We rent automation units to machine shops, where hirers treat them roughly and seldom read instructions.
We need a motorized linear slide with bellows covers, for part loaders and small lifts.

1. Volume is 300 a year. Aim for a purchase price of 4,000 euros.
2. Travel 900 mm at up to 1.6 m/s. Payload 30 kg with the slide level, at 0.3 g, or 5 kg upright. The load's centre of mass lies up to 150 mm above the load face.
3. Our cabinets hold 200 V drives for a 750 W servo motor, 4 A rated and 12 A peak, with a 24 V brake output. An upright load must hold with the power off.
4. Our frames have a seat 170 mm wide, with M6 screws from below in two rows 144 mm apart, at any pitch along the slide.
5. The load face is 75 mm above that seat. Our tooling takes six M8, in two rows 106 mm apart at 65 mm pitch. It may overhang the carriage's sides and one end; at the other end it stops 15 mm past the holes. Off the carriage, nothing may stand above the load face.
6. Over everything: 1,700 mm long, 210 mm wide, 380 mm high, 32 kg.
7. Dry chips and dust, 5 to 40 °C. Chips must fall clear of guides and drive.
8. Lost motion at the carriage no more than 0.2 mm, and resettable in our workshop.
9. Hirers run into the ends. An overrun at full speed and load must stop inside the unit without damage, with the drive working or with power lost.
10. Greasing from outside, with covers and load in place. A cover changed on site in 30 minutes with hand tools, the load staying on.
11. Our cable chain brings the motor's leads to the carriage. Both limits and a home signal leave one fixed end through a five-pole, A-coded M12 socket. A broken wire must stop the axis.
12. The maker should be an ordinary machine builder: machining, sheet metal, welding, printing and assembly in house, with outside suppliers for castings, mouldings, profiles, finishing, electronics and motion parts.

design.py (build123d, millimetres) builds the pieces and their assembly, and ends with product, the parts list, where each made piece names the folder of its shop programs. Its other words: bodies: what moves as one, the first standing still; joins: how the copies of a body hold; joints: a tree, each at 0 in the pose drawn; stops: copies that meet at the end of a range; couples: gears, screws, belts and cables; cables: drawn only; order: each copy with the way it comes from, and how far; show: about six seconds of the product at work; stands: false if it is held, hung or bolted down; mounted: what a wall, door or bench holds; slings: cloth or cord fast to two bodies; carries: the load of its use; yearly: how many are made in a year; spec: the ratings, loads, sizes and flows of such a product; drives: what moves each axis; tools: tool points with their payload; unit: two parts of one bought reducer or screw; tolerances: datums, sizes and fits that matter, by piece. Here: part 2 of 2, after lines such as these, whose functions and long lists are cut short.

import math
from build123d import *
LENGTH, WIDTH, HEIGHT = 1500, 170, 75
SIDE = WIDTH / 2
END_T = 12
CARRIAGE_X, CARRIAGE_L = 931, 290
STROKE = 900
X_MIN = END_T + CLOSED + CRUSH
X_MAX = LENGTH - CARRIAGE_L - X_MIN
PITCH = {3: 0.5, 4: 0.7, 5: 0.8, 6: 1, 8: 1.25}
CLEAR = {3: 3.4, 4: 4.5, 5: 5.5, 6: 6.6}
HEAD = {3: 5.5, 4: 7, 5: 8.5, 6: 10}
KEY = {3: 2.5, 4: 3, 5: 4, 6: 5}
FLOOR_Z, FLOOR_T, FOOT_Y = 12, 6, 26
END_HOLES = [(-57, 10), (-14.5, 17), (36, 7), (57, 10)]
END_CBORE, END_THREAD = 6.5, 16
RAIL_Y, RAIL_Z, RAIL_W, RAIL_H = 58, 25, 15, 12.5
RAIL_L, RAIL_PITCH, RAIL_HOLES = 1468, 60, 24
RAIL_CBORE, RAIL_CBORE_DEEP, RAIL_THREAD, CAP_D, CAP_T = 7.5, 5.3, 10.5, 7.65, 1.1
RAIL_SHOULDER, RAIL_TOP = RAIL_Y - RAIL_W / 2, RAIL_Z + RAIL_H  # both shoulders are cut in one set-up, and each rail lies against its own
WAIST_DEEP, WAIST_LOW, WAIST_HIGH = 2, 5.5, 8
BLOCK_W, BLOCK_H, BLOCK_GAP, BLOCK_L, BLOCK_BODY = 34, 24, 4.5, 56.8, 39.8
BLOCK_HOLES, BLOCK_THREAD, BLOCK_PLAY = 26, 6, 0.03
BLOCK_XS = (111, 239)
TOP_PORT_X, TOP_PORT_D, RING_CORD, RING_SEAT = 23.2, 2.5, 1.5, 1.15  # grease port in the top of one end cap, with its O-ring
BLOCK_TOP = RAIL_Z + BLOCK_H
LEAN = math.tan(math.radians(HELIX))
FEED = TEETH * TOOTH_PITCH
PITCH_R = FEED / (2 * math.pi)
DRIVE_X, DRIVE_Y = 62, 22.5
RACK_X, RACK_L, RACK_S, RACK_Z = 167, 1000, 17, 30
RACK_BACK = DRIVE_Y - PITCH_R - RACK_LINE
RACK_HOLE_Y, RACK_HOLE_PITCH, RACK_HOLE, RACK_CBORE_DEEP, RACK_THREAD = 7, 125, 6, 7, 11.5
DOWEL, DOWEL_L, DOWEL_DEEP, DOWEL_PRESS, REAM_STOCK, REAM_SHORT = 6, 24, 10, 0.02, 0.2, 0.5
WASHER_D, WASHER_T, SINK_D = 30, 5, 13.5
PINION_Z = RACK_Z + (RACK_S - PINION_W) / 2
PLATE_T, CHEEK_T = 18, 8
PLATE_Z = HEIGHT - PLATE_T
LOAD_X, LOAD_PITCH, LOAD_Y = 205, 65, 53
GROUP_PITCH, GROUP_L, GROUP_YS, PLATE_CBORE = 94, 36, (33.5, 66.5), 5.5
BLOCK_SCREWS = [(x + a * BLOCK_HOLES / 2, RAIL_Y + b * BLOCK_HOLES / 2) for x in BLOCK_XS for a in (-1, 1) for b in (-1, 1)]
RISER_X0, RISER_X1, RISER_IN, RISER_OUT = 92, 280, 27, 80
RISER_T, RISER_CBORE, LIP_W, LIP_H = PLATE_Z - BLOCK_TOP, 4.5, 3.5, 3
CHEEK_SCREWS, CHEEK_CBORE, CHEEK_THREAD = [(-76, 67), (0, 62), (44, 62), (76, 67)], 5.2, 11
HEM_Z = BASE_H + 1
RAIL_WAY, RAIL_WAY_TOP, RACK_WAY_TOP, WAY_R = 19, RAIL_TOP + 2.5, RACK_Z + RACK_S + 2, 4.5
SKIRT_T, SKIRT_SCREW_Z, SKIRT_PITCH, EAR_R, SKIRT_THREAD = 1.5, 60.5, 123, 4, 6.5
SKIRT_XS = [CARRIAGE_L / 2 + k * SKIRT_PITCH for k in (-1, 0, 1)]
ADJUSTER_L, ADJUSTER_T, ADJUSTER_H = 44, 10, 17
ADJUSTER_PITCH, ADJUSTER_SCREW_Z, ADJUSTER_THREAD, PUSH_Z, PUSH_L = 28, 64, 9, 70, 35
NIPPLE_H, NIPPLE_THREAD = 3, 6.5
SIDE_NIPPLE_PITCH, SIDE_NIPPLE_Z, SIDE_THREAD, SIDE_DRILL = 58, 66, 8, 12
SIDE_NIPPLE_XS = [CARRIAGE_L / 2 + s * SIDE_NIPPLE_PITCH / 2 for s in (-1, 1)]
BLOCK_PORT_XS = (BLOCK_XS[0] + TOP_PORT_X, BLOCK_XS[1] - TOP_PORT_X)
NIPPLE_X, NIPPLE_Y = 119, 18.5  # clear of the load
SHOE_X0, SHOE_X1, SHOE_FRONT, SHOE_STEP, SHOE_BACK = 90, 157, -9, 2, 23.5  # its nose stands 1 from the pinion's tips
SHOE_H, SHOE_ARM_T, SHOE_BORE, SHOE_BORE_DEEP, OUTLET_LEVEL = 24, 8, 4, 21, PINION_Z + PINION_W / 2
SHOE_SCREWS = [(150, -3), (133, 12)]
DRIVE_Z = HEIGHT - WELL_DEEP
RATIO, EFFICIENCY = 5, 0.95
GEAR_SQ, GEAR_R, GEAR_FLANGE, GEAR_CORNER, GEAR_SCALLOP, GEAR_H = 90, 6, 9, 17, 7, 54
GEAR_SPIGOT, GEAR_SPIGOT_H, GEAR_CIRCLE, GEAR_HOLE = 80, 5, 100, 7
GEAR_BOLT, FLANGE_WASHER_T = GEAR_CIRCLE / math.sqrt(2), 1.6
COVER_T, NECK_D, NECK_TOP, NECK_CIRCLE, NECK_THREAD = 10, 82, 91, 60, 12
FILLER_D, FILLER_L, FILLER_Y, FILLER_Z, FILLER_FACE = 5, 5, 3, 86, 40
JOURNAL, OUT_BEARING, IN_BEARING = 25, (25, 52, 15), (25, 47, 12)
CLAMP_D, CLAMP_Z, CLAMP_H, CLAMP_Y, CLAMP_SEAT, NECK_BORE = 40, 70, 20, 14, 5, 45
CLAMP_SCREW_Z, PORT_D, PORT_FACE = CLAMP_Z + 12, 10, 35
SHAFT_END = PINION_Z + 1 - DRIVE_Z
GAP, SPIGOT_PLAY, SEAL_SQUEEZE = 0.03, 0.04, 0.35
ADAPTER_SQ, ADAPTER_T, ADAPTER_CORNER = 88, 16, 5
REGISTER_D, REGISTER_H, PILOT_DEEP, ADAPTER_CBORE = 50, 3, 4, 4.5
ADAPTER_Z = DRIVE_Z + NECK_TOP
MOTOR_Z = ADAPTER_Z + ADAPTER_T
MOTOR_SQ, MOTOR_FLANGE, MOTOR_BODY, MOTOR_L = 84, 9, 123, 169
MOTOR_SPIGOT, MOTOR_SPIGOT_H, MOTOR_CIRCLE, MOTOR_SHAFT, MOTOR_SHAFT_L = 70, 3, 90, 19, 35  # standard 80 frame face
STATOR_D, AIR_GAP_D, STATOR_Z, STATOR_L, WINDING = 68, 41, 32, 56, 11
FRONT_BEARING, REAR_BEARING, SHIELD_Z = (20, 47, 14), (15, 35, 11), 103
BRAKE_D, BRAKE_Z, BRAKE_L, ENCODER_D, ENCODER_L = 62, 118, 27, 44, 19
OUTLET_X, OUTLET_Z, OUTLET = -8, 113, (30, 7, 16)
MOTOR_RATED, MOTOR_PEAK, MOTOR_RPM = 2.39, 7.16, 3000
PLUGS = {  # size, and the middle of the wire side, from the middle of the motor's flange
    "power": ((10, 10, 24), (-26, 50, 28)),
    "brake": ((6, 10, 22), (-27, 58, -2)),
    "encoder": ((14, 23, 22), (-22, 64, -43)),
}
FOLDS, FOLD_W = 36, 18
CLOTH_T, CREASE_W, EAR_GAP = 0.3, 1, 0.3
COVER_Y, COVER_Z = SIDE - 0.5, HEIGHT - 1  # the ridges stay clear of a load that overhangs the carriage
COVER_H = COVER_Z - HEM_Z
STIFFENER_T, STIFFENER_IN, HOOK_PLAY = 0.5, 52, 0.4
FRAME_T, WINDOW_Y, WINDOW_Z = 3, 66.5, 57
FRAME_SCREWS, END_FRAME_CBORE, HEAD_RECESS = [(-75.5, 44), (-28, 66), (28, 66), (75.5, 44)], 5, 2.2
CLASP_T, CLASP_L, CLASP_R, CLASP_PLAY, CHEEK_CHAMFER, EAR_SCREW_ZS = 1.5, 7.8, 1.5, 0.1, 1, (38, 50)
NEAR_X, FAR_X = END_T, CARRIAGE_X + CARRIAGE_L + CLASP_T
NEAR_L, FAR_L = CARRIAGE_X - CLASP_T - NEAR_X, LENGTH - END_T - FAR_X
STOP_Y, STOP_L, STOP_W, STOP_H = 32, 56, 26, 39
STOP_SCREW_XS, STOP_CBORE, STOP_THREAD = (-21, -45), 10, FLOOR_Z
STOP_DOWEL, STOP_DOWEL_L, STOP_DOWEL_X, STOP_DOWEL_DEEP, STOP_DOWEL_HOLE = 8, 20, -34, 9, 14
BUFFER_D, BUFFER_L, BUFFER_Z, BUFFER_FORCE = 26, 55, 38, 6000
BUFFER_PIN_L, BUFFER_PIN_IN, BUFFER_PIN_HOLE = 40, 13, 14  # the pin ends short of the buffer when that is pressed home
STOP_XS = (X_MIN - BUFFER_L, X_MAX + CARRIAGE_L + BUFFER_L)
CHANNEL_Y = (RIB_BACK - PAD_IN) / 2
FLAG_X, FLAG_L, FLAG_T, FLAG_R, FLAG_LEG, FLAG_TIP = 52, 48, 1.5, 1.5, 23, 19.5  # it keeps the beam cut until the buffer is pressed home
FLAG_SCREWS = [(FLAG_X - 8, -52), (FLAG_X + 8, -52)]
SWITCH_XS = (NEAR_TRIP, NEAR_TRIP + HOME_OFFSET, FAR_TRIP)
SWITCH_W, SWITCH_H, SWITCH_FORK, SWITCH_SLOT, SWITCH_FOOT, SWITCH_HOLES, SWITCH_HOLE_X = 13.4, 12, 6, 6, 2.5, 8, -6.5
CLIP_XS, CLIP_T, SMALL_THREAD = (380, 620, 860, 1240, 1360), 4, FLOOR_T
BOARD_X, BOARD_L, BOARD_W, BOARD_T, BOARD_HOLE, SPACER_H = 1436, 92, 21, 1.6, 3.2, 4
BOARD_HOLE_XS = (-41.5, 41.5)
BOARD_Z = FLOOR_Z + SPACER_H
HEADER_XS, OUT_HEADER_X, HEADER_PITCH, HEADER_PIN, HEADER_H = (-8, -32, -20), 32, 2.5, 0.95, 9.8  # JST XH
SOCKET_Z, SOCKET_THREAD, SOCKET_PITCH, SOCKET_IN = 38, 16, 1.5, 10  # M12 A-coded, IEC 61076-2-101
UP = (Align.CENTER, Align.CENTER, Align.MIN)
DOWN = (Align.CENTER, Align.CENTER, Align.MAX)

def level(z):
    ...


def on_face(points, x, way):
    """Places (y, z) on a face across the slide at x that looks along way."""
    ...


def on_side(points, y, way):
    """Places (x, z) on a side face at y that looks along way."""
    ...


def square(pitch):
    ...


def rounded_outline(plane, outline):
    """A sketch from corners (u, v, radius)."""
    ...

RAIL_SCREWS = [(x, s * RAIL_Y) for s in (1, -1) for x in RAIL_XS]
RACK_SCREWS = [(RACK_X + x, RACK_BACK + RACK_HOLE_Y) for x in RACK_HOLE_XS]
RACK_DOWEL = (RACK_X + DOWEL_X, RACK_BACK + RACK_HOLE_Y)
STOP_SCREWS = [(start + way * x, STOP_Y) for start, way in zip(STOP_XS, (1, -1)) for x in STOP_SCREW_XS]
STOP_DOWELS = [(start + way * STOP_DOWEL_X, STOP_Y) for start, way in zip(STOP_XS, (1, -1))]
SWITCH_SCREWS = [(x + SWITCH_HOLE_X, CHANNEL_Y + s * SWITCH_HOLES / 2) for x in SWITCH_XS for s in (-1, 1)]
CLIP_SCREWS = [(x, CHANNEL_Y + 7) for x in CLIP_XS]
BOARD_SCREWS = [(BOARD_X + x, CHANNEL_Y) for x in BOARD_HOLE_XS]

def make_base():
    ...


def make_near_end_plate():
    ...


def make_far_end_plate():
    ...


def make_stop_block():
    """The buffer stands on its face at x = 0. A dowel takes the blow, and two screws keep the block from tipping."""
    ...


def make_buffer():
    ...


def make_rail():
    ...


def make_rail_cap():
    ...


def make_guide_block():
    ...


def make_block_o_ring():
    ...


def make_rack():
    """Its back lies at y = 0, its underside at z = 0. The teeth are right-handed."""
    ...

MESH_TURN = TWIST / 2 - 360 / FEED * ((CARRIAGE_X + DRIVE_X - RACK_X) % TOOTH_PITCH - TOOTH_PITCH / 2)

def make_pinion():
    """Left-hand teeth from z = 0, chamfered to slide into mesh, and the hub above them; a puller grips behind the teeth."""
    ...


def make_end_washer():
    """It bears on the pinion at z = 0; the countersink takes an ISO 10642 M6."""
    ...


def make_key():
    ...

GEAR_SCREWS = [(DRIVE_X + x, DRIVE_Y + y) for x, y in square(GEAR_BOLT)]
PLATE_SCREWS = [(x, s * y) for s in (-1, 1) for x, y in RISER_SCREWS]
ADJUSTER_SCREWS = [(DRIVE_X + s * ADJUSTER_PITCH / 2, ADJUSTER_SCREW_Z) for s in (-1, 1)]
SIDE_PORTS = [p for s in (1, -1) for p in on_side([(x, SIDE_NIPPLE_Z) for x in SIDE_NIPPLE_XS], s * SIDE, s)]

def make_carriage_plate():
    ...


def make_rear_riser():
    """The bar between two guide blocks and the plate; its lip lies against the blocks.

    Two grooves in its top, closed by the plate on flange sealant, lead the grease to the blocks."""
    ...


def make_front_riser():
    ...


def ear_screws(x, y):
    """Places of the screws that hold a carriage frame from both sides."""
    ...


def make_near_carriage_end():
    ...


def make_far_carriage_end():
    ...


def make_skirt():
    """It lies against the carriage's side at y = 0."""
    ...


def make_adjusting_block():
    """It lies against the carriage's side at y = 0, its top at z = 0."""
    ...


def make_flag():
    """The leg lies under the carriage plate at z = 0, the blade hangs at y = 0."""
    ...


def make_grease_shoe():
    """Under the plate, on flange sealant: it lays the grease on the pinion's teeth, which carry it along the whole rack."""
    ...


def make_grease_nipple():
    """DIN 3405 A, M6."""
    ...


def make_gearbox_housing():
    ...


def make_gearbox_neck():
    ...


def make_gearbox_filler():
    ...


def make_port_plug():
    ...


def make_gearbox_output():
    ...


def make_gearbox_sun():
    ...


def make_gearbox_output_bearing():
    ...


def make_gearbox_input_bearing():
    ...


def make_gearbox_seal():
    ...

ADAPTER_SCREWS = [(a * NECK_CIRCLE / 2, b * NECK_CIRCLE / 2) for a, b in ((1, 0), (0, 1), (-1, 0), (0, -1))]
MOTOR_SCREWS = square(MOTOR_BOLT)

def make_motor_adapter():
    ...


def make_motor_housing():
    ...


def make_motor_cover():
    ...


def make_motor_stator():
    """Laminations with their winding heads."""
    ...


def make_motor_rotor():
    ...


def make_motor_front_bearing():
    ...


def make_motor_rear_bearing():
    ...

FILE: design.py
def make_motor_brake():
    """Friction plate, armature and coil body round the rotor's disc."""
    with BuildPart() as brake:
        Cylinder(BRAKE_D / 2, BRAKE_L, align=UP)
        Hole(11)
        with Locations(level(4)):
            Cylinder(BRAKE_D / 2 - 5, 4, align=UP, mode=Mode.SUBTRACT)
    return brake.part


def make_motor_encoder():
    """Case and read head round the code disc, with the encoder's board on top."""
    with BuildPart() as encoder:
        Cylinder(ENCODER_D / 2, ENCODER_L - 3, align=UP)
        Cylinder(5, ENCODER_L - 4, align=UP, mode=Mode.SUBTRACT)
        with Locations(level(5)):
            Cylinder(ENCODER_D / 2 - 3, 5, align=UP, mode=Mode.SUBTRACT)
        with Locations((-8, 0, ENCODER_L - 3), (8, 0, ENCODER_L - 3)):
            Box(10, 10, 2, align=UP)
    return encoder.part


def lead_plug(size):
    """A keyed nylon plug with its latch; the wires go in at z = 0."""
    thick, wide, long = size
    with BuildPart() as plug:
        Box(thick, wide, long, align=DOWN)
        chamfer(plug.edges().filter_by(Axis.Z).group_by(Axis.X)[-1], 1.2)
        with Locations((-thick / 2, 0, -long / 2)):
            Box(4, 4, long / 2, align=DOWN)
        with Locations(level(-long)), GridLocations(4.2, 4.2, int(thick // 4.2), int(wide // 4.2)):
            Cylinder(1.4, 8, align=UP, mode=Mode.SUBTRACT)
    return plug.part


def make_power_plug():
    return lead_plug(PLUGS["power"][0])


def make_brake_plug():
    return lead_plug(PLUGS["brake"][0])


def make_encoder_plug():
    return lead_plug(PLUGS["encoder"][0])


# ================================================================ bellows, bought, and their frames
# One way cover, used twice: pleated PU-coated polyester fabric, with a PVC stiffener welded into each ridge.
# Each top fold runs out to the full width, doubles back under itself and goes on as the side fold: the cloth keeps its girth at every length.

def ridges(length):
    """x of each ridge; the first and the last run out as a cuff round a frame."""
    first = CLOTH_T + FRAME_T
    return [first + k * (length - 2 * first) / FOLDS for k in range(FOLDS + 1)]


def pleats(length, under, start):
    """(x, depth) along the folds, so far under the cloth's outer face, from x = start to as far before the other end."""
    xs = ridges(length)
    pitch, flank = xs[1] - xs[0], FOLD_W - CREASE_W
    slope = math.acos((pitch / 2 - CREASE_W) / flank)
    shift = (CLOTH_T / 2 - under) * math.tan(slope / 2)
    ridge, valley = CREASE_W / 2 + shift, CREASE_W / 2 - shift
    # Deep under a steep ridge the flanks meet in a point
    ridge, top, bottom = max(ridge, 0), under - min(ridge, 0) * math.tan(slope), under + flank * math.sin(slope)
    folds = [p for x in xs[:-1] for p in ((x + ridge, top), (x + pitch / 2 - valley, bottom), (x + pitch / 2 + valley, bottom), (x + pitch - ridge, top))]
    return [(start, top), *[p for p, q in zip(folds, [(0, 0), *folds]) if math.dist(p, q) > 1e-6], (length - start, top)]


def pleated_body(length, under, drop):
    """All that lies so far under the cloth's outer face and deeper, down to z = -drop; the ridges lie at z = 0."""
    face, back = pleats(length, under, under), pleats(length, 2 * CLOTH_T + EAR_GAP - under, under)
    with BuildPart(mode=Mode.PRIVATE) as body:
        with BuildSketch(Plane.XZ):
            Polygon((under, -drop), (length - under, -drop), *[(x, -deep) for x, deep in reversed(face)], align=None)
        extrude(amount=COVER_Y - under, both=True)
        with BuildSketch(Plane.XZ):
            Polygon((under, -drop), (length - under, -drop), *[(x, -deep) for x, deep in reversed(back)], align=None)
        below_ears = extrude(amount=WIDTH, both=True, mode=Mode.PRIVATE)
        with BuildSketch(level(-drop)):
            Polygon(*[(x, deep - COVER_Y) for x, deep in face], *[(x, COVER_Y - deep) for x, deep in reversed(face)], align=None)
        between_sides = extrude(amount=drop, mode=Mode.PRIVATE)
        add(below_ears - between_sides, mode=Mode.SUBTRACT)
    return body.part


def window(z):
    """The opening of the frames and of the flaps that they clamp, with the slide's underside at z."""
    return [(-WINDOW_Y, z, 0), (WINDOW_Y, z, 0), (WINDOW_Y, z + WINDOW_Z, WAY_R), (-WINDOW_Y, z + WINDOW_Z, WAY_R)]


def stiffener_outline():
    """Its feet slide on both rails, and its hooks reach under the rails' heads; the ridges lie at z = 0."""
    y, top = COVER_Y - CLOTH_T / 2, COVER_Z - CLOTH_T / 2
    flank, waist = RAIL_Y + RAIL_W / 2 + HOOK_PLAY, RAIL_Z + WAIST_HIGH - HOOK_PLAY / 2
    half = [(STIFFENER_IN, WINDOW_Z), (STIFFENER_IN, RAIL_TOP), (flank, RAIL_TOP), (flank, waist + WAIST_DEEP), (flank - WAIST_DEEP, waist),
            (flank - WAIST_DEEP, HEM_Z + WAIST_DEEP), (flank, HEM_Z), (y, HEM_Z), (y, top)]
    return [*[(y, z - COVER_Z) for y, z in half], *[(-y, z - COVER_Z) for y, z in reversed(half)]]


def bellows(length):
    """The cover as it stands at this length. At each end a flap is turned in round a frame, which clamps it."""
    with BuildPart() as cover:
        add(pleated_body(length, 0, COVER_H))
        add(pleated_body(length, CLOTH_T, COVER_H + 1), mode=Mode.SUBTRACT)
        for x in (0, length):
            extrude(rounded_outline(Plane.YZ.offset(x), window(-COVER_Z)), amount=2 * CLOTH_T, both=True, mode=Mode.SUBTRACT)
            with Locations(*on_face([(y, z - COVER_Z) for y, z in FRAME_SCREWS], x, 1)):
                Cylinder(CLEAR[3] / 2, 4 * CLOTH_T, mode=Mode.SUBTRACT)
        with BuildSketch(*[Plane.YZ.offset(x - STIFFENER_T / 2) for x in ridges(length)[1:-1]]):
            Polygon(*stiffener_outline(), align=None)
        extrude(amount=STIFFENER_T, dir=(1, 0, 0))
    return cover.part


def make_near_bellows():
    return bellows(NEAR_L)


def make_far_bellows():
    return bellows(FAR_L)


def frame_outline(y, top):
    return [(-y, HEM_Z, 0), (-WINDOW_Y, HEM_Z, 0), *reversed(window(0)[2:]), (WINDOW_Y, HEM_Z, 0), (y, HEM_Z, 0), (y, top, 0), (-y, top, 0)]


def make_end_frame():
    """Inside the cuff at each end of a bellows: its screws clamp the flap."""
    with BuildPart() as frame:
        extrude(rounded_outline(Plane.YZ, frame_outline(COVER_Y - CLOTH_T, COVER_Z - CLOTH_T)), amount=FRAME_T / 2, both=True)
        with Locations(*on_face(FRAME_SCREWS, FRAME_T / 2, 1)):
            Hole(1.5)
    return frame.part


def make_carriage_frame():
    """It lies on the carriage's end at x = 0 and clasps its edges, so that the bellows is screwed on from outside."""
    inner, tip, outer_r = SIDE - CLASP_T, -CLASP_L, CLASP_R + CLASP_T
    half = [(0, inner, CLASP_R), (tip, inner, 0), (tip, SIDE, 0), (CLASP_T, SIDE, outer_r)]
    with BuildPart() as frame:
        extrude(rounded_outline(level(HEM_Z), [*half, *[(x, -y, r) for x, y, r in reversed(half)]]), amount=HEIGHT - HEM_Z, dir=(0, 0, 1))
        extrude(rounded_outline(Plane.YZ, window(0)), amount=CLASP_T, mode=Mode.SUBTRACT)
        with Locations(*on_face(FRAME_SCREWS, CLASP_T, 1), *ear_screws(-CHEEK_T / 2, SIDE)):
            Hole(CLEAR[3] / 2, CLASP_T)
    return frame.part


# ================================================================ switches and wiring

def make_slot_switch():
    """The beam crosses the slot at x = 0."""
    with BuildPart() as switch:
        Box(SWITCH_FORK, SWITCH_W, SWITCH_H, align=UP)
        with Locations(level(SWITCH_H)):
            Box(SWITCH_FORK, SWITCH_SLOT, SWITCH_SLOT, align=DOWN, mode=Mode.SUBTRACT)
        with Locations((SWITCH_HOLE_X, 0)):
            Box(7, SWITCH_W, SWITCH_FOOT, align=UP)
            with GridLocations(0, SWITCH_HOLES, 1, 2):
                Hole(BOARD_HOLE / 2)
    return switch.part


def make_cable_clip():
    """Its screw is at the origin; three leads lie under its bridge."""
    with BuildPart() as clip:
        with Locations((0, -6.5)):
            Box(8, 20, CLIP_T, align=UP)
        with Locations((0, -9.5)):
            Box(8, 10, CLIP_T - 1.2, align=UP, mode=Mode.SUBTRACT)
        Hole(BOARD_HOLE / 2)
    return clip.part


def make_board_spacer():
    with BuildPart() as spacer:
        Cylinder(3, SPACER_H, align=UP)
        Hole(BOARD_HOLE / 2)
    return spacer.part


def header_pins(poles):
    return [(0, (k - (poles - 1) / 2) * HEADER_PITCH) for k in range(poles)]


HEADERS = [*[(x, 3) for x in HEADER_XS], (OUT_HEADER_X, 5)]


def make_junction_board():
    with BuildPart() as board:
        with BuildSketch():
            RectangleRounded(BOARD_L, BOARD_W, 1.5)
            with Locations(*[(x, 0) for x in BOARD_HOLE_XS]):
                Circle(BOARD_HOLE / 2, mode=Mode.SUBTRACT)
            with Locations(*[(x, y) for x, poles in HEADERS for _, y in header_pins(poles)]):
                Circle(HEADER_PIN / 2, mode=Mode.SUBTRACT)
        extrude(amount=BOARD_T)
    return board.part


def connector(poles):
    with BuildPart() as pair:
        with Locations((0.5, 0)):
            Box(5.75, (poles + 1) * HEADER_PITCH - 0.1, 7, align=UP)
            Box(4.1, poles * HEADER_PITCH + 0.7, HEADER_H, align=UP)
        with Locations(*header_pins(poles)):
            Cylinder(HEADER_PIN / 2 - 0.05, 3.4, align=DOWN)
    return pair.part


def make_switch_connector():
    return connector(3)


def make_output_connector():
    return connector(5)


def make_panel_socket():
    """Its hexagon seats at z = 0."""
    with BuildPart() as socket:
        with BuildSketch():
            RegularPolygon(9, 6, major_radius=False)
        extrude(amount=4)
        Cylinder(6, 15, align=UP)
        Cylinder(SOCKET_THREAD / 2, SOCKET_IN, align=DOWN)
        with Locations(level(6)):
            Cylinder(4.2, 9, align=UP, mode=Mode.SUBTRACT)
            with Locations((0, 0), *square(3.5)):
                Cylinder(0.5, 6, align=UP)
            with Locations((4, 0)):
                Cylinder(0.8, 9, align=UP)  # coding key
    return socket.part


# ================================================================ standard parts

def hex_socket(z, key, deep):
    with BuildSketch(level(z)) as recess:
        RegularPolygon(key / 2, 6, major_radius=False)
    extrude(recess.sketch, amount=-deep, mode=Mode.SUBTRACT)


def shank(size, length):
    tip = 0.12 * size
    return [(size / 2, 0), (size / 2, tip - length), (size / 2 - tip, -length), (0, -length)]


def make_cap_screw(size, length):
    r = HEAD[size] / 2
    with BuildPart() as screw:
        with BuildSketch(Plane.XZ):
            Polygon((0, size), (0.9 * r, size), (r, 0.9 * size), (r, 0), *shank(size, length), align=None)
        revolve(axis=Axis.Z)
        hex_socket(size, KEY[size], 0.55 * size)
    return screw.part


def make_button_screw(size, length):
    r, high = 0.95 * size, 0.55 * size
    with BuildPart() as screw:
        with BuildSketch(Plane.XZ):
            Polygon((0, high), (0.41 * r, high), (0.91 * r, 0.4 * high), (r, 0.15 * high), (r, 0), *shank(size, length), align=None)
        revolve(axis=Axis.Z)
        hex_socket(high, KEY[size] - 0.5, 0.6 * high)
    return screw.part


def make_countersunk_screw(size, length):
    r = 1.12 * size
    with BuildPart() as screw:
        with BuildSketch(Plane.XZ):
            Polygon((0, 0), (r, 0), (size / 2, size / 2 - r), *shank(size, length)[1:], align=None)
        revolve(axis=Axis.Z)
        hex_socket(0, KEY[size] - 1, 0.44 * size)
    return screw.part


def make_set_screw(size, length):
    with BuildPart() as screw:
        with BuildSketch(Plane.XZ):
            Polygon((0, 0), *shank(size, length), align=None)
        revolve(axis=Axis.Z)
        hex_socket(0, size / 2, 3)
    return screw.part


def make_lock_nut():
    with BuildPart() as nut:
        with BuildSketch():
            RegularPolygon(4, 6, major_radius=False)
            Circle(2.5, mode=Mode.SUBTRACT)
        extrude(amount=4.7)
    return nut.part


def make_flange_washer():
    with BuildPart() as washer:
        Cylinder(6, FLANGE_WASHER_T, align=UP)
        Hole(3.2)
    return washer.part


def make_dowel(d, length):
    with BuildPart() as pin:
        Cylinder(d / 2, length, align=UP)
        chamfer(pin.edges().filter_by(GeomType.CIRCLE), d / 10)
    return pin.part


if __name__ == "__main__":
    carriage = Pos(CARRIAGE_X, 0, 0)
    axis_x = CARRIAGE_X + DRIVE_X
    gearbox, motor = Pos(axis_x, DRIVE_Y, DRIVE_Z), Pos(axis_x, DRIVE_Y, MOTOR_Z)
    mesh = Rot(0, 0, MESH_TURN)
    turned, flipped = Rot(0, 0, 180), Rot(180, 0, 0)
    far_end, far_face = LENGTH - END_T, CARRIAGE_X + CARRIAGE_L

    def standing(points, z, frame=Pos()):
        return [frame * Pos(x, y, z) for x, y in points]

    def both_ends(points, x0, x1):
        return [*on_face(points, x0, -1), *on_face(points, x1, 1)]

    rail, cap, block = make_rail(), make_rail_cap(), make_guide_block()
    stop, buffer, switch, clip, spacer = make_stop_block(), make_buffer(), make_slot_switch(), make_cable_clip(), make_board_spacer()
    nipple, skirt, washer, bearing = make_grease_nipple(), make_skirt(), make_flange_washer(), make_gearbox_output_bearing()
    carriage_frame, end_frame = make_carriage_frame(), make_end_frame()
    switch_connector, o_ring, stop_dowel = make_switch_connector(), make_block_o_ring(), make_dowel(STOP_DOWEL, STOP_DOWEL_L)
    buffer_pin = make_dowel(STOP_DOWEL, BUFFER_PIN_L)
    covers, cuff = ((NEAR_X, NEAR_L), (FAR_X, FAR_L)), CLOTH_T + FRAME_T / 2
    m3x8, m3x10, m4x8, m4x16 = (make_cap_screw(*s) for s in ((3, 8), (3, 10), (4, 8), (4, 16)))
    m5x12, m5x16, m5x20, m6x20, m6x40 = (make_cap_screw(*s) for s in ((5, 12), (5, 16), (5, 20), (6, 20), (6, 40)))
    button_m3x5, button_m3x6, button_m3x10, button_m4x10 = (make_button_screw(*s) for s in ((3, 5), (3, 6), (3, 10), (4, 10)))

    assembly = Compound(children=[
        Pos() * make_base(),  # Base-1
        *[Pos(LENGTH / 2, s * RAIL_Y, RAIL_Z) * rail for s in (1, -1)],  # Rail
        *[p * m4x16 for p in standing(RAIL_SCREWS, RAIL_TOP - RAIL_CBORE_DEEP)],  # Rail screw
        *[p * cap for p in standing(RAIL_SCREWS, RAIL_TOP)],  # Rail cap
        Pos(RACK_X, RACK_BACK, RACK_Z) * make_rack(),  # Rack-1
        *[p * m5x20 for p in standing(RACK_SCREWS, RACK_Z + RACK_S - RACK_CBORE_DEEP)],  # Rack screw
        Pos(*RACK_DOWEL, RACK_Z - DOWEL_DEEP + 1) * make_dowel(DOWEL, DOWEL_L),  # Rack dowel-1
        *[Pos(x, STOP_Y, FLOOR_Z) * r * stop for x, r in zip(STOP_XS, (Rot(), turned))],  # Stop block
        *[p * m6x40 for p in standing(STOP_SCREWS, FLOOR_Z + STOP_H - STOP_CBORE)],  # Stop screw
        *[p * stop_dowel for p in standing(STOP_DOWELS, FLOOR_Z - STOP_DOWEL_DEEP)],  # Stop dowel
        *[on_face([(STOP_Y, BUFFER_Z)], x - way * BUFFER_PIN_IN, way)[0] * buffer_pin for x, way in zip(STOP_XS, (1, -1))],  # Buffer pin
        *[on_face([(STOP_Y, BUFFER_Z)], x, way)[0] * buffer for x, way in zip(STOP_XS, (1, -1))],  # Buffer
        *[Pos(x, CHANNEL_Y, FLOOR_Z) * switch for x in (SWITCH_XS[0], SWITCH_XS[2])],  # Limit switch
        Pos(SWITCH_XS[1], CHANNEL_Y, FLOOR_Z) * switch,  # Home switch-1
        *[p * m3x8 for p in standing(SWITCH_SCREWS, FLOOR_Z + SWITCH_FOOT)],  # Switch screw
        *[p * clip for p in standing(CLIP_SCREWS, FLOOR_Z)],  # Cable clip
        *[p * button_m3x10 for p in standing(CLIP_SCREWS, FLOOR_Z + CLIP_T)],  # Clip screw
        *[p * spacer for p in standing(BOARD_SCREWS, FLOOR_Z)],  # Board spacer
        Pos(BOARD_X, CHANNEL_Y, BOARD_Z) * make_junction_board(),  # Junction board-1
        *[Pos(BOARD_X + x, CHANNEL_Y, BOARD_Z + BOARD_T) * switch_connector for x in HEADER_XS],  # Switch connector
        Pos(BOARD_X + OUT_HEADER_X, CHANNEL_Y, BOARD_Z + BOARD_T) * make_output_connector(),  # Output connector-1
        *[p * m3x10 for p in standing(BOARD_SCREWS, BOARD_Z + BOARD_T)],  # Board screw
        Pos(END_T, 0, 0) * make_near_end_plate(),  # Near end plate-1
        Pos(far_end, 0, 0) * make_far_end_plate(),  # Far end plate-1
        *[p * m6x20 for p in both_ends(END_HOLES, END_CBORE, LENGTH - END_CBORE)],  # End plate screw
        on_face([(CHANNEL_Y, SOCKET_Z)], LENGTH, 1)[0] * make_panel_socket(),  # Panel socket-1
        *[carriage * Pos(x, s * RAIL_Y, RAIL_Z) * r * block for s in (1, -1) for x, r in zip(BLOCK_XS, (Rot(), turned))],  # Guide block
        *[carriage * Pos(x, s * RAIL_Y, BLOCK_TOP - RING_SEAT / 2) * o_ring for s in (1, -1) for x in BLOCK_PORT_XS],  # Block O-ring
        carriage * make_rear_riser(),  # Rear riser-1
        carriage * make_front_riser(),  # Front riser-1
        *[p * m4x8 for p in standing([(x, s * y) for s in (1, -1) for x, y in BLOCK_SCREWS], PLATE_Z - RISER_CBORE, carriage)],  # Block screw
        carriage * make_carriage_plate(),  # Carriage plate-1
        *[p * m5x20 for p in standing(PLATE_SCREWS, HEIGHT - PLATE_CBORE, carriage)],  # Plate screw
        carriage * Pos(NIPPLE_X, NIPPLE_Y, DRIVE_Z) * nipple,  # Grease nipple-1
        *[carriage * p * nipple for p in SIDE_PORTS],  # Grease nipple
        carriage * make_grease_shoe(),  # Grease shoe-1
        *[p * m4x16 for p in standing(SHOE_SCREWS, DRIVE_Z, carriage)],  # Shoe screw
        carriage * Pos(FLAG_X, CHANNEL_Y, PLATE_Z) * make_flag(),  # Flag-1
        *[p * flipped * button_m4x10 for p in standing(FLAG_SCREWS, PLATE_Z - FLAG_T, carriage)],  # Flag screw, thread lock
        Pos(CARRIAGE_X + CHEEK_T, 0, 0) * make_near_carriage_end(),  # Near carriage end-1
        Pos(far_face - CHEEK_T, 0, 0) * make_far_carriage_end(),  # Far carriage end-1
        *[p * m5x12 for p in both_ends(CHEEK_SCREWS, CARRIAGE_X + CHEEK_CBORE, far_face - CHEEK_CBORE)],  # Carriage end screw, thread lock
        *[carriage * Pos(CARRIAGE_L / 2, s * SIDE, 0) * r * skirt for s, r in ((-1, Rot()), (1, turned))],  # Skirt
        *[carriage * p * button_m3x6 for s in (-1, 1) for p in on_side([(x, SKIRT_SCREW_Z) for x in SKIRT_XS], s * (SIDE + SKIRT_T), s)],  # Skirt screw, thread lock
        Pos(axis_x, SIDE, HEIGHT) * make_adjusting_block(),  # Adjusting block-1
        *[carriage * p * m5x12 for p in on_side(ADJUSTER_SCREWS, SIDE + ADJUSTER_T - CHEEK_CBORE, 1)],  # Adjusting block screw, thread lock
        on_side([(axis_x, PUSH_Z)], DRIVE_Y + GEAR_SQ / 2 + PUSH_L, 1)[0] * make_set_screw(5, PUSH_L),  # Push screw-1
        on_side([(axis_x, PUSH_Z)], SIDE + ADJUSTER_T, 1)[0] * make_lock_nut(),  # Lock nut-1
        gearbox * make_gearbox_housing(),  # Gearbox housing-1
        gearbox * make_gearbox_neck(),  # Gearbox neck-1
        gearbox * on_face([(FILLER_Y, FILLER_Z)], -FILLER_FACE, -1)[0] * make_gearbox_filler(),  # Gearbox filler-1
        gearbox * Pos(0, 0, -GEAR_SPIGOT_H) * make_gearbox_seal(),  # Gearbox seal-1
        *[gearbox * Pos(0, 0, z - GAP) * bearing for z in (-1, OUT_BEARING[2])],  # Gearbox output bearing
        gearbox * Pos(0, 0, CLAMP_Z - 2 - IN_BEARING[2] - GAP) * make_gearbox_input_bearing(),  # Gearbox input bearing-1
        gearbox * mesh * make_gearbox_output(),  # Gearbox output-1
        gearbox * make_gearbox_sun(),  # Gearbox sun-1
        gearbox * on_face([(CLAMP_Y, CLAMP_SCREW_Z)], -CLAMP_SEAT, -1)[0] * m5x16,  # Clamp screw-1
        gearbox * on_face([(CLAMP_Y, CLAMP_SCREW_Z)], -PORT_FACE, -1)[0] * make_port_plug(),  # Port plug-1
        *[p * washer for p in standing(GEAR_SCREWS, DRIVE_Z + GEAR_FLANGE, carriage)],  # Gearbox washer
        *[p * m6x20 for p in standing(GEAR_SCREWS, DRIVE_Z + GEAR_FLANGE + FLANGE_WASHER_T, carriage)],  # Gearbox screw, thread lock
        gearbox * mesh * make_key(),  # Key-1
        Pos(axis_x, DRIVE_Y, PINION_Z) * mesh * make_pinion(),  # Pinion-1
        Pos(axis_x, DRIVE_Y, PINION_Z) * flipped * make_end_washer(),  # End washer-1
        Pos(axis_x, DRIVE_Y, PINION_Z - WASHER_T + 0.03) * flipped * make_countersunk_screw(6, 20),  # Pinion screw, thread lock-1
        Pos(axis_x, DRIVE_Y, ADAPTER_Z) * make_motor_adapter(),  # Motor adapter-1
        *[p * m4x16 for p in standing(ADAPTER_SCREWS, -PILOT_DEEP - ADAPTER_CBORE, motor)],  # Adapter screw
        motor * make_motor_housing(),  # Motor housing-1
        motor * make_motor_cover(),  # Motor cover-1
        motor * make_motor_stator(),  # Motor stator-1
        motor * make_motor_rotor(),  # Motor rotor-1
        motor * Pos(0, 0, 1) * make_motor_front_bearing(),  # Motor front bearing-1
        motor * Pos(0, 0, SHIELD_Z) * make_motor_rear_bearing(),  # Motor rear bearing-1
        motor * Pos(0, 0, BRAKE_Z) * make_motor_brake(),  # Motor brake-1
        motor * Pos(0, 0, BRAKE_Z + BRAKE_L) * make_motor_encoder(),  # Motor encoder-1
        *[p * m5x20 for p in standing(MOTOR_SCREWS, MOTOR_FLANGE, motor)],  # Motor screw
        motor * Pos(PLUGS["power"][1]) * make_power_plug(),  # Power plug-1
        motor * Pos(PLUGS["brake"][1]) * make_brake_plug(),  # Brake plug-1
        motor * Pos(PLUGS["encoder"][1]) * make_encoder_plug(),  # Encoder plug-1
        Pos(NEAR_X, 0, COVER_Z) * make_near_bellows(),  # Near bellows-1
        Pos(FAR_X, 0, COVER_Z) * make_far_bellows(),  # Far bellows-1
        *[Pos(start + x, 0, 0) * end_frame for start, length in covers for x in (cuff, length - cuff)],  # End frame
        *[Pos(x, 0, 0) * r * carriage_frame for x, r in ((CARRIAGE_X, turned), (far_face, Rot()))],  # Carriage frame
        *[p * button_m3x5 for p in (*on_face(FRAME_SCREWS, CARRIAGE_X, 1), *on_face(FRAME_SCREWS, far_face, -1))],  # Flap screw, thread lock
        *[carriage * p * button_m3x6 for x in (CHEEK_T / 2, CARRIAGE_L - CHEEK_T / 2) for p in ear_screws(x, SIDE)],  # Carriage frame screw, thread lock
        *[p * m3x10 for p in both_ends(FRAME_SCREWS, END_FRAME_CBORE, LENGTH - END_FRAME_CBORE)],  # End frame screw
    ])


# ================================================================ the product

def copies(name, count=1, first=1):
    return [f"{name}-{k}" for k in range(first, first + count)]


def ones(*names):
    return [f"{name}-1" for name in names]


def made(folder, material, finish):
    return {"folder": folder, "material": material, "finish": finish}


def bought(name, material, finish, grams, threads=()):
    return {"bought": name, "material": material, "finish": finish, "grams": grams, **({"threads": list(threads)} if threads else {})}


def standard(name, finish="blackened steel"):
    return {"bought": name, "finish": finish}


def thread(male, d, start, end, pitch=None):
    return {"male": male, "d": d, "pitch": pitch or PITCH[d], "from": list(start), "to": list(end)}


def put(names, way, travel):
    return {"put": names, "from": list(way), "travel": travel}


def put_along(names, *moves):
    return {"put": names, "path": [list(m) for m in moves]}


PLUS_X, MINUS_X, PLUS_Y, MINUS_Y, ABOVE, BELOW = (1, 0, 0), (-1, 0, 0), (0, 1, 0), (0, -1, 0), (0, 0, 1), (0, 0, -1)
ALUMINIUM, BRIGHT, DARK = "aluminium 6061-T6", "aluminium", "#33383d paint"
SERVO = "AC servo motor 80 frame, 750 W, 200 V, 4 A, 2.39 N m, 3000 rpm, with 2500-line encoder and 24 V brake 3.2 N m"
REDUCER = "planetary gearbox 90 frame, 5:1, 8 arcmin, shaft 20"
WAY_COVER = "bellows way cover 169 x 45, 100 to 1100 long, PU-coated polyester, 36 folds, with PVC stiffeners guided on size 15 rails"
SLOT_SWITCH = "slotted optical switch, 6 mm slot, 24 V 15 mA, PNP, with 3 m lead"
AXIS_X = CARRIAGE_X + DRIVE_X
RANGE = (X_MIN - CARRIAGE_X, X_MAX - CARRIAGE_X)
WORK = (sum(RANGE) / 2 - STROKE / 2, sum(RANGE) / 2 + STROKE / 2)
THRUST = RATIO * EFFICIENCY / (PITCH_R / 1000)  # N at the carriage for each N m of the motor
RATED_THRUST, PEAK_THRUST, PAYLOAD = int(MOTOR_RATED * THRUST), int(MOTOR_PEAK * THRUST), 30
GEARBOX_CASE = [*ones("Gearbox housing", "Gearbox neck", "Gearbox filler", "Gearbox seal", "Gearbox input bearing"),
                *copies("Gearbox output bearing", 2)]
MOTOR_CASE = ones("Motor housing", "Motor cover", "Motor stator", "Motor front bearing", "Motor rear bearing", "Motor brake", "Motor encoder",
                  "Power plug", "Brake plug", "Encoder plug")
BELLOWS = ones("Near bellows", "Far bellows")


def on_motor(x, y, z):
    return [AXIS_X + x, DRIVE_Y + y, MOTOR_Z + z]


def motor_lead(d, finish, outlet_x, plug, shift, belly):
    """A lead between its plug and the outlet on the motor's back: power runs up it, the encoder's signals run down."""
    x, y, z = PLUGS[plug][1]
    way = -1 if plug == "encoder" else 1
    points = [(on_motor(x + shift[0], y + shift[1], z), ABOVE), (on_motor(belly[0] + shift[0], belly[1] + shift[1], belly[2]), (0.1, -0.1, 1)),
              (on_motor(OUTLET_X + outlet_x, MOTOR_SQ / 2 + OUTLET[1] / 2, OUTLET_Z - OUTLET[2] / 2), ABOVE)]
    return {"d": d, "finish": finish, "through": [["carriage", p, [way * v for v in heading]] for p, heading in points[::way]]}

def switch_lead(k, lane):
    """From a switch along the channel's floor, round the switches beyond it, under the clips and up into its connector."""
    z, x, header = FLOOR_Z + 1.4, SWITCH_XS[k], BOARD_X + HEADER_XS[k]
    way = [(x + SWITCH_FORK / 2, CHANNEL_Y, z + 1)]
    marks = [(c + s, CHANNEL_Y + lane, z) for c in CLIP_XS if c > x for s in (-6, 6)]
    marks += [(other + s, CHANNEL_Y + (9.2 if k else -9.2), z) for other in SWITCH_XS[k + 1:] for s in (-13, 6)]
    over = BOARD_Z + BOARD_T + HEADER_H + 9 + 3 * sorted(HEADER_XS).index(HEADER_XS[k])
    way += [*sorted(marks), (header - 9, CHANNEL_Y + lane / 2, over)]
    return {"d": 2.7, "finish": "black rubber",
            "through": [*[["base", list(p), [1, 0, 0]] for p in way], ["base", [header + 0.5, CHANNEL_Y, BOARD_Z + BOARD_T + HEADER_H], [0, 0, -1]]]}


def grease_way(mouth, outlet):
    return {"of": "grease", "bar": 5, "bore": 1.5, "in": [CARRIAGE_X + mouth[0], *mouth[1:]], "out": [CARRIAGE_X + outlet[0], *outlet[1:]]}


def socket_lead(y, finish):
    """One of the panel socket's five wires, down into the output connector."""
    x = BOARD_X + OUT_HEADER_X + 0.5
    return {"d": 1.3, "finish": finish, "through": [["base", [LENGTH - SOCKET_IN, CHANNEL_Y + 0.6 * y, SOCKET_Z], MINUS_X],
                                                    ["base", [x + 10, CHANNEL_Y + 0.8 * y, SOCKET_Z], MINUS_X],
                                                    ["base", [x, CHANNEL_Y + y, BOARD_Z + BOARD_T + HEADER_H], BELOW]]}


product = {
    "name": "Rack-and-pinion linear slide with bellows",
    "yearly": 300,
    "pieces": {
        "Base": made("base", "aluminium 6063-T6", BRIGHT),
        "Near end plate": made("near_end_plate", ALUMINIUM, BRIGHT),
        "Far end plate": made("far_end_plate", ALUMINIUM, BRIGHT),
        "End washer": made("end_washer", "steel C45", "blackened steel"),
        "Stop block": made("stop_block", ALUMINIUM, BRIGHT),
        "Rear riser": made("rear_riser", ALUMINIUM, BRIGHT),
        "Front riser": made("front_riser", ALUMINIUM, BRIGHT),
        "Carriage plate": made("carriage_plate", ALUMINIUM, BRIGHT),
        "Near carriage end": made("near_carriage_end", ALUMINIUM, BRIGHT),
        "Far carriage end": made("far_carriage_end", ALUMINIUM, BRIGHT),
        "Grease shoe": made("grease_shoe", ALUMINIUM, BRIGHT),
        "Skirt": made("skirt", "steel DC01", "#5c5c57 paint"),
        "Adjusting block": made("adjusting_block", "steel C45", "zinc steel"),
        "Flag": made("flag", "steel DC01", "blackened steel"),
        "Motor adapter": made("motor_adapter", ALUMINIUM, "#33383d anodised"),
        "Carriage frame": made("carriage_frame", "steel DC01", "zinc steel"),
        "End frame": made("end_frame", "steel DC01", "blackened steel"),
        "Junction board": made("junction_board", "FR4", "green plastic"),
        "Near bellows": bought(f"{WAY_COVER}; drawn out", "fabric", "#34363b fabric", 230),
        "Far bellows": bought(f"{WAY_COVER}; closed up", "fabric", "#34363b fabric", 230),
        "Rail": bought("profile rail size 15, EGR15U x 1468", "hardened shaft steel", "steel", 1810),
        "Rack": bought("helical rack module 1.5, right hand, 17 x 17 x 1000, teeth hardened to 50 HRC and ground, quality 6, dowel hole pilot drilled",
                       "steel C45", "steel", 2000),
        "Pinion": bought("helical pinion module 1.5, 32 teeth, left hand, case hardened to 60 HRC and ground, quality 6, bore 20 H6 with keyway",
                         "case-hardening steel 16MnCr5", "blackened steel", 320),
        "Guide block": bought("ball guide block size 15, EGH15CA, 7.8 kN dynamic, top grease port", "case-hardening steel 16MnCr5", "steel", 150,
                              [thread(False, 4, (x, y, BLOCK_H), (x, y, BLOCK_H - BLOCK_THREAD)) for x, y in square(BLOCK_HOLES)]),
        "Rail cap": bought("rail hole cap C4", "acetal (POM)", "green plastic", 0.1),
        "Buffer": bought("polyurethane buffer 26 x 55 with bore 7.5, 90 Shore A, 61 J at 22 stroke", "TPU", "#c8a040 plastic", 32),
        "Grease nipple": bought("funnel grease nipple DIN 3405 A M6", "free-cutting steel 11SMnPb30", "zinc steel", 2,
                                [thread(True, 6, (0, 0, 0), (0, 0, -NIPPLE_THREAD))]),
        "Key": bought("parallel key DIN 6885 A 6 x 6 x 25", "steel C45", "steel", 7),
        "Gearbox housing": bought(REDUCER, ALUMINIUM, "#b8ae9c paint", 1000),
        "Gearbox neck": bought(REDUCER, ALUMINIUM, DARK, 410, [thread(False, 4, (x, y, NECK_TOP), (x, y, NECK_TOP - NECK_THREAD)) for x, y in ADAPTER_SCREWS]),
        "Gearbox filler": bought(REDUCER, "free-cutting steel 11SMnPb30", "zinc steel", 1),
        "Gearbox seal": bought(REDUCER, "rubber NBR", "black rubber", 10),
        "Gearbox output bearing": bought(REDUCER, "bearing steel 100Cr6", "steel", 128),
        "Gearbox input bearing": bought(REDUCER, "bearing steel 100Cr6", "steel", 80),
        "Gearbox output": bought(REDUCER, "alloy steel 42CrMo4", "steel", 460, [thread(False, 6, (0, 0, SHAFT_END), (0, 0, SHAFT_END + 16))]),
        "Gearbox sun": bought(REDUCER, "alloy steel 42CrMo4", "steel", 240, [thread(False, 5, (0.75, CLAMP_Y, CLAMP_SCREW_Z), (13, CLAMP_Y, CLAMP_SCREW_Z))]),
        "Port plug": bought("blanking plug 10", "PA6", "light grey plastic", 1),
        "Motor housing": bought(SERVO, "aluminium 6063-T6", DARK, 800),
        "Motor cover": bought(SERVO, "aluminium A380", DARK, 230),
        "Motor stator": bought(SERVO, "electrical steel M270-35A", "copper", 1150),
        "Motor rotor": bought(SERVO, "steel C45", "steel", 760),
        "Motor front bearing": bought(SERVO, "bearing steel 100Cr6", "steel", 105),
        "Motor rear bearing": bought(SERVO, "bearing steel 100Cr6", "steel", 45),
        "Motor brake": bought(SERVO, "steel C45", "zinc steel", 420),
        "Motor encoder": bought(SERVO, "PBT-GF30", "green plastic", 40),
        "Power plug": bought(SERVO, "PA6", "white plastic", 4),
        "Brake plug": bought(SERVO, "PA6", "white plastic", 2),
        "Encoder plug": bought(SERVO, "PA6", "white plastic", 9),
        "Limit switch": bought(SLOT_SWITCH, "PBT-GF30", "black plastic", 10),
        "Home switch": bought(SLOT_SWITCH, "PBT-GF30", "black plastic", 10),
        "Cable clip": bought("screw-down cable clip for three leads", "PA6", "white plastic", 1),
        "Board spacer": bought("spacer 6 x 3.2 x 4", "brass C360", "nickel", 0.7),
        "Switch connector": bought("JST XH header and plug, 3 poles, 3 A", "PA6", "white plastic", 1),
        "Output connector": bought("JST XH header and plug, 5 poles, 3 A", "PA6", "white plastic", 1),
        "Panel socket": bought("M12 panel socket, A-coded, 5 poles, 24 V 4 A, M16 x 1.5, with leads", "brass C360", "nickel", 18,
                               [thread(True, SOCKET_THREAD, (0, 0, 0), (0, 0, -SOCKET_IN), SOCKET_PITCH)]),
        "Rail screw": standard("ISO4762 M4x16"),
        "Rack screw": standard("ISO4762 M5x20"),
        "Rack dowel": standard("ISO2338 6x24", "steel"),
        "Stop screw": standard("ISO4762 M6x40"),
        "Stop dowel": standard("ISO2338 8x20", "steel"),
        "Buffer pin": standard("ISO2338 8x40", "steel"),
        "Block O-ring": {**standard("ORING 2.5x1.5", "black rubber"), "material": "rubber NBR"},
        "Shoe screw": standard("ISO4762 M4x16", "zinc steel"),
        "Switch screw": standard("ISO4762 M3x8"),
        "Clip screw": standard("ISO7380 M3x10"),
        "Board screw": standard("ISO4762 M3x10"),
        "End plate screw": standard("ISO4762 M6x20"),
        "Block screw": standard("ISO4762 M4x8"),
        "Plate screw": standard("ISO4762 M5x20", "zinc steel"),
        "Flag screw, thread lock": standard("ISO7380 M4x10", "zinc steel"),
        "Carriage end screw, thread lock": standard("ISO4762 M5x12"),
        "Skirt screw, thread lock": standard("ISO7380 M3x6", "zinc steel"),
        "Adjusting block screw, thread lock": standard("ISO4762 M5x12"),
        "Push screw": standard("ISO4026 M5x35", "zinc steel"),
        "Lock nut": standard("ISO4032 M5", "zinc steel"),
        "Clamp screw": standard("ISO4762 M5x16"),
        "Gearbox washer": standard("ISO7089 M6", "zinc steel"),
        "Gearbox screw, thread lock": standard("ISO4762 M6x20", "zinc steel"),
        "Pinion screw, thread lock": standard("ISO10642 M6x20"),
        "Adapter screw": standard("ISO4762 M4x16"),
        "Motor screw": standard("ISO4762 M5x20", "zinc steel"),
        "Carriage frame screw, thread lock": standard("ISO7380 M3x6", "zinc steel"),
        "Flap screw, thread lock": standard("ISO7380 M3x5", "zinc steel"),
        "End frame screw": standard("ISO4762 M3x10"),
    },
    "bodies": {
        "base": ["Base-1"],
        "carriage": [*copies("Guide block", 4), *copies("Block O-ring", 4), *ones("Rear riser", "Front riser"), *copies("Block screw", 16),
                     "Carriage plate-1", *copies("Plate screw", 16), "Flag-1", *copies("Flag screw, thread lock", 2),
                     *copies("Grease nipple", 5), "Grease shoe-1", *copies("Shoe screw", 2),
                     *ones("Adjusting block", "Push screw", "Lock nut"), *copies("Adjusting block screw, thread lock", 2),
                     *ones("Near carriage end", "Far carriage end"), *copies("Carriage end screw, thread lock", 8),
                     *copies("Skirt", 2), *copies("Skirt screw, thread lock", 6),
                     *GEARBOX_CASE, "Port plug-1", *copies("Gearbox washer", 4), *copies("Gearbox screw, thread lock", 4),
                     "Motor adapter-1", *copies("Adapter screw", 4), *MOTOR_CASE, *copies("Motor screw", 4),
                     *copies("Carriage frame", 2), *copies("Carriage frame screw, thread lock", 8),
                     *copies("End frame", 2, 2), *copies("Flap screw, thread lock", 8),
                     *BELLOWS],  # each hangs between base and carriage, and all its folds open alike
        "pinion": ones("Gearbox output", "Key", "Pinion", "End washer", "Pinion screw, thread lock"),
        "rotor": ones("Motor rotor", "Gearbox sun", "Clamp screw"),
    },
    "joins": [
        *[[f"Rail cap-{k + 1}", f"Rail-{k // RAIL_HOLES + 1}", "press"] for k in range(2 * RAIL_HOLES)],
        ["Rack dowel-1", "Base-1", "press"],
        *[[dowel, "Base-1", "press"] for dowel in copies("Stop dowel", 2)],
        *[[f"Buffer pin-{k}", f"{holder}-{k}", "press"] for k in (1, 2) for holder in ("Stop block", "Buffer")],
        ["Port plug-1", "Gearbox neck-1", "press"],
        ["Gearbox sun-1", "Motor rotor-1", "clamp"],
        *[[c, "Junction board-1", "solder"] for c in (*copies("Switch connector", 3), "Output connector-1")],
        *[[cover, frame, "glue"] for k, cover in enumerate(BELLOWS) for frame in copies("End frame", 2, 2 * k + 1)],
    ],
    "joints": [
        # From buffer to buffer: the drive works within STROKE, and a limit switch trips OVERRUN before each buffer
        {"name": "travel", "type": "slide", "on": "base", "moves": "carriage", "at": [CARRIAGE_X + sum(BLOCK_XS) / 2, 0, RAIL_TOP],
         "axis": [1, 0, 0], "range": list(RANGE)},
        {"name": "pinion", "type": "hinge", "on": "carriage", "moves": "pinion", "at": [AXIS_X, DRIVE_Y, DRIVE_Z + OUT_BEARING[2]], "axis": [0, 0, 1]},
        {"name": "rotor", "type": "hinge", "on": "carriage", "moves": "rotor", "at": on_motor(0, 0, STATOR_Z), "axis": [0, 0, 1]},
    ],
    "stops": [{"joint": "travel", "at": RANGE[0], "between": ["Near carriage end-1", "Buffer-1"]},
              {"joint": "travel", "at": RANGE[1], "between": ["Far carriage end-1", "Buffer-2"]}],
    "couples": [{"follows": "pinion", "drive": "travel", "ratio": -360 / FEED, "between": ["Pinion-1", "Rack-1"]},
                {"follows": "rotor", "drive": "pinion", "ratio": RATIO, "between": ["Gearbox sun-1", "Gearbox output-1"], "unit": True}],
    "slings": [[cover, "base", "carriage"] for cover in BELLOWS],  # pleated, and never taut: the buffers stop the carriage first
    "drives": [{"joint": "travel", "by": ["Motor stator-1", "Motor rotor-1"], "rated": RATED_THRUST, "peak": PEAK_THRUST,
                "speed": MOTOR_RPM / 60 / RATIO * FEED, "brake": True}],
    "tools": [{"on": "Carriage plate-1", "at": [CARRIAGE_X + LOAD_X, 0, HEIGHT], "payload_kg": PAYLOAD}],  # with the base level; upright it is rated for 5 kg
    # The servo drive stands in the customer's cabinet, and the customer's cable chain takes the motor's three plugs.
    # 200 V three-phase from the drive, 4 A rated and 12 A peak: U, V, W and earth, 0.75 mm2, power plug -> motor winding; the drive trips on overload.
    # 24 V, 0.48 A from the drive's brake output: two wires, brake plug -> brake; without it the brake holds.
    # 5 V, 0.2 A from the drive: screened cable, encoder plug -> encoder (A, B, Z and commutation).
    # 24 V, 0.06 A from the cabinet: panel socket pins 1 and 3 -> junction board (fuse, diode) -> three switches, one lead each.
    # The cabinet's stop button opens the drive's safe-torque-off input and drops the brake.
    # The motor's earth wire earths the carriage through the motor's and gearbox's screws; the base carries 24 V only.
    "cables": [
        *[motor_lead(2, colour, -4 + 2.4 * k, "power", shift, (-24, 46, 66)) for k, (colour, shift) in
          enumerate(zip(("yellow plastic", "red plastic", "blue plastic", "#9ab030 plastic"), ((-2.1, -2.1), (-2.1, 2.1), (2.1, -2.1), (2.1, 2.1))))],
        *[motor_lead(1.8, colour, -12 + 2.4 * k, "brake", (0, s), (-27, 59, 55)) for k, (colour, s) in enumerate((("red plastic", 2.1), ("black plastic", -2.1)))],
        motor_lead(6, "black rubber", 10, "encoder", (0, 0), (-8, 58, 20)),
        *[switch_lead(k, lane) for k, lane in enumerate((-5.7, 0.7, -2.5))],
        *[socket_lead(y, f"{colour} plastic") for (_, y), colour in zip(header_pins(5), ("brown", "white", "blue", "black", "grey"))],
    ],
    "order": [
        {"put": ["Base-1"]},
        put(copies("Rail", 2), ABOVE, 30),
        put(copies("Rail screw", 2 * RAIL_HOLES), ABOVE, 30),
        put(copies("Rail cap", 2 * RAIL_HOLES), ABOVE, 10),
        put(["Guide block-1", "Guide block-3"], PLUS_X, 500),
        put(["Guide block-2", "Guide block-4"], PLUS_X, 400),
        put(["Rack-1"], ABOVE, 30),
        put(copies("Rack screw", 8), ABOVE, 40),
        put(["Rack dowel-1"], ABOVE, 35),  # after drilling and reaming through both
        put(copies("Stop dowel", 2), ABOVE, 40),
        *[step for k, way in ((1, PLUS_X), (2, MINUS_X)) for step in (
            {"group": f"Stop {k}", "steps": [{"put": [f"Stop block-{k}"]}, put([f"Buffer pin-{k}"], way, 45), put([f"Buffer-{k}"], way, 30)]},
            put([f"@Stop {k}"], ABOVE, 40), put(copies("Stop screw", 2, 2 * k - 1), ABOVE, 60))],
        put([*copies("Limit switch", 2), "Home switch-1"], ABOVE, 40),  # their leads are cut to length, crimped and laid before the clips
        put(copies("Switch screw", 6), ABOVE, 40),
        put(copies("Cable clip", len(CLIP_XS)), ABOVE, 40),
        put(copies("Clip screw", len(CLIP_XS)), ABOVE, 40),
        put(copies("Board spacer", 2), ABOVE, 40),
        {"group": "board", "steps": [{"put": ["Junction board-1"]}, put([*copies("Switch connector", 3), "Output connector-1"], ABOVE, 10)]},
        put(["@board"], ABOVE, 40),
        put(copies("Board screw", 2), ABOVE, 40),
        put(copies("Block O-ring", 4), ABOVE, 10),
        put(ones("Rear riser", "Front riser"), ABOVE, 20),
        put(copies("Block screw", 16), ABOVE, 25),
        {"group": "gearbox", "steps": [
            {"put": [*GEARBOX_CASE, "Gearbox output-1", "Gearbox sun-1"]},
            put(["Key-1"], (math.cos(math.radians(MESH_TURN)), math.sin(math.radians(MESH_TURN)), 0), 50),
            put(["Pinion-1"], BELOW, 40),  # H6 on k6: warmed to 80 C, pushed on, and drawn home by its own screw
            put(["End washer-1"], BELOW, 10),
            put(["Pinion screw, thread lock-1"], BELOW, 25)]},
        {"group": "table", "steps": [
            {"put": ["Carriage plate-1"]},
            put(["Flag-1"], BELOW, 10),
            put(copies("Flag screw, thread lock", 2), BELOW, 45),
            put(["Grease shoe-1"], BELOW, 10),
            put(copies("Shoe screw", 2), ABOVE, 30),
            put(["Grease nipple-1"], ABOVE, 35),
            put(copies("Grease nipple", 2, 2), PLUS_Y, 15),
            put(copies("Grease nipple", 2, 4), MINUS_Y, 15),
            put(["Adjusting block-1"], PLUS_Y, 10),
            put(copies("Adjusting block screw, thread lock", 2), PLUS_Y, 20),
            put(["@gearbox"], ABOVE, 60)]},  # it stands loose in its well, drawn back from the rack
        put_along(["@table"], (-45 * LEAN, 0, 45)),  # along the lean of the teeth, with its rib against the rear riser
        put(copies("Plate screw", 16), ABOVE, 30),
        put(["Push screw-1"], PLUS_Y, 35),  # it sets the backlash at the tightest place, and only then is the gearbox screwed down
        put(copies("Gearbox washer", 4), ABOVE, 90),
        put(copies("Gearbox screw, thread lock", 4), ABOVE, 110),
        put(["Lock nut-1"], PLUS_Y, 12),
        put(["Motor adapter-1"], ABOVE, 10),
        put(copies("Adapter screw", 4), ABOVE, 30),
        put([*MOTOR_CASE, "Motor rotor-1"], ABOVE, 45),
        *[put_along([f"Motor screw-{k + 1}"], (0, 0, 22), (x, y, 0)) for k, (x, y) in enumerate(square(30))],
        put(["Clamp screw-1"], MINUS_X, 60),  # it comes in the gearbox's hub, and is only tightened here
        put(["Port plug-1"], MINUS_X, 20),
        put(ones("Near carriage end", "Far carriage end"), ABOVE, 60),
        put(copies("Carriage end screw, thread lock", 4), MINUS_X, 20),
        put(copies("Carriage end screw, thread lock", 4, 5), PLUS_X, 20),
        put(["Skirt-1"], MINUS_Y, 10),
        put(["Skirt-2"], PLUS_Y, 25),
        put(copies("Skirt screw, thread lock", 3), MINUS_Y, 12),
        put(copies("Skirt screw, thread lock", 3, 4), PLUS_Y, 12),
        *[step for k, end, way, length in ((1, "Near", MINUS_X, NEAR_L), (2, "Far", PLUS_X, FAR_L)) for step in (
            {"group": f"{end} cover", "steps": [
                {"put": [f"{end} bellows-1"]},
                put(copies("End frame", 2, 2 * k - 1), BELOW, 50),
                put([f"Carriage frame-{k}"], [-v for v in way], 10),
                put(copies("Flap screw, thread lock", 4, 4 * k - 3), [-v for v in way], 15)]},
            put([f"@{end} cover"], way, length + 20),  # threaded onto the rails from their end
            put(copies("Carriage frame screw, thread lock", 2, 4 * k - 3), MINUS_Y, 12),
            put(copies("Carriage frame screw, thread lock", 2, 4 * k - 1), PLUS_Y, 12))],
        put(["Near end plate-1"], MINUS_X, 10),
        {"group": "far end", "steps": [{"put": ["Far end plate-1"]}, put(["Panel socket-1"], PLUS_X, 15)]},
        put(["@far end"], PLUS_X, 10),
        put([*copies("End plate screw", 4), *copies("End frame screw", 4)], MINUS_X, 30),
        put([*copies("End plate screw", 4, 5), *copies("End frame screw", 4, 5)], PLUS_X, 30),
    ],
    "show": [{"move": {"travel": WORK[1]}, "seconds": 0.8}, {"move": {"travel": WORK[0]}, "seconds": 2.2},
             {"move": {"travel": sum(WORK) / 2}, "seconds": 1.5}, {"move": {"travel": 0}, "seconds": 1.5}],
    "carries": [{"on": ["Carriage plate-1"], "newtons": PAYLOAD * 9.81}],
    "stands": False, "mounted": ["Base-1"],  # it lies steady on a bench, but in use the customer bolts it down by its T-slots
    "spec": {"grams": 26000,
             "size": [LENGTH, None, MOTOR_Z + MOTOR_L], "volts": 200, "watts": 750,
             "flows": [grease_way((NIPPLE_X, NIPPLE_Y, DRIVE_Z + 1), (SHOE_X0 + 1, NIPPLE_Y, OUTLET_LEVEL)),
                       *[grease_way((x, s * (SIDE + 1), SIDE_NIPPLE_Z), (port, s * RAIL_Y, RAIL_TOP + 2))
                         for s in (1, -1) for x, port in zip(SIDE_NIPPLE_XS, BLOCK_PORT_XS)]],
             # At full speed and load, 47 kg with the rotor carry 60 J. With power lost, the buffer takes it all.
             "loads": [*[{"on": f"Stop block-{k}", "newtons": BUFFER_FORCE, "way": list(way), "at": [x, STOP_Y, BUFFER_Z]}
                         for k, x, way in zip((1, 2), STOP_XS, (MINUS_X, PLUS_X))]]},
    "tolerances": {
        "Base": {"general": "ISO 2768-mK", "datums": [[LENGTH / 2, RAIL_Y, RAIL_Z], [LENGTH / 2, RAIL_SHOULDER, RAIL_Z + 1]],
                 "features": [{"at": [LENGTH / 2, -RAIL_Y, RAIL_Z], "place": 0.03}, {"at": [LENGTH / 2, -RAIL_SHOULDER, RAIL_Z + 1], "place": 0.02},
                              {"at": [LENGTH / 2, RACK_BACK, RACK_Z + 2], "place": 0.02}]},
        **{name: {"general": "ISO 2768-mK", "datums": [[LOAD_X, s * RAIL_Y, BLOCK_TOP], [LOAD_X, s * (RAIL_Y - BLOCK_W / 2), BLOCK_TOP - 1]],
                  "features": [{"at": [LOAD_X, s * RAIL_SHOULDER, PLATE_Z], "place": 0.02}]} for name, s in (("Rear riser", 1), ("Front riser", -1))},
        "Carriage plate": {"general": "ISO 2768-mK", "datums": [[LOAD_X, GROUP_YS[1], PLATE_Z], [LOAD_X, RISER_IN, PLATE_Z - 1]],
                           "features": [{"at": [LOAD_X, 0, HEIGHT], "place": 0.05}, {"at": [NIPPLE_X, 0, DRIVE_Z], "place": 0.05}]},
        "Motor adapter": {"general": "ISO 2768-mK", "datums": [[MOTOR_SPIGOT / 2, 10, 0], [REGISTER_D / 2, 0, REGISTER_H]],
                          "features": [{"at": [REGISTER_D / 2, 0, REGISTER_H], "size": "H7"},
                                       {"at": [0, MOTOR_SPIGOT / 2, ADAPTER_T - 2], "size": "H7", "position": 0.03}]},
    },
}
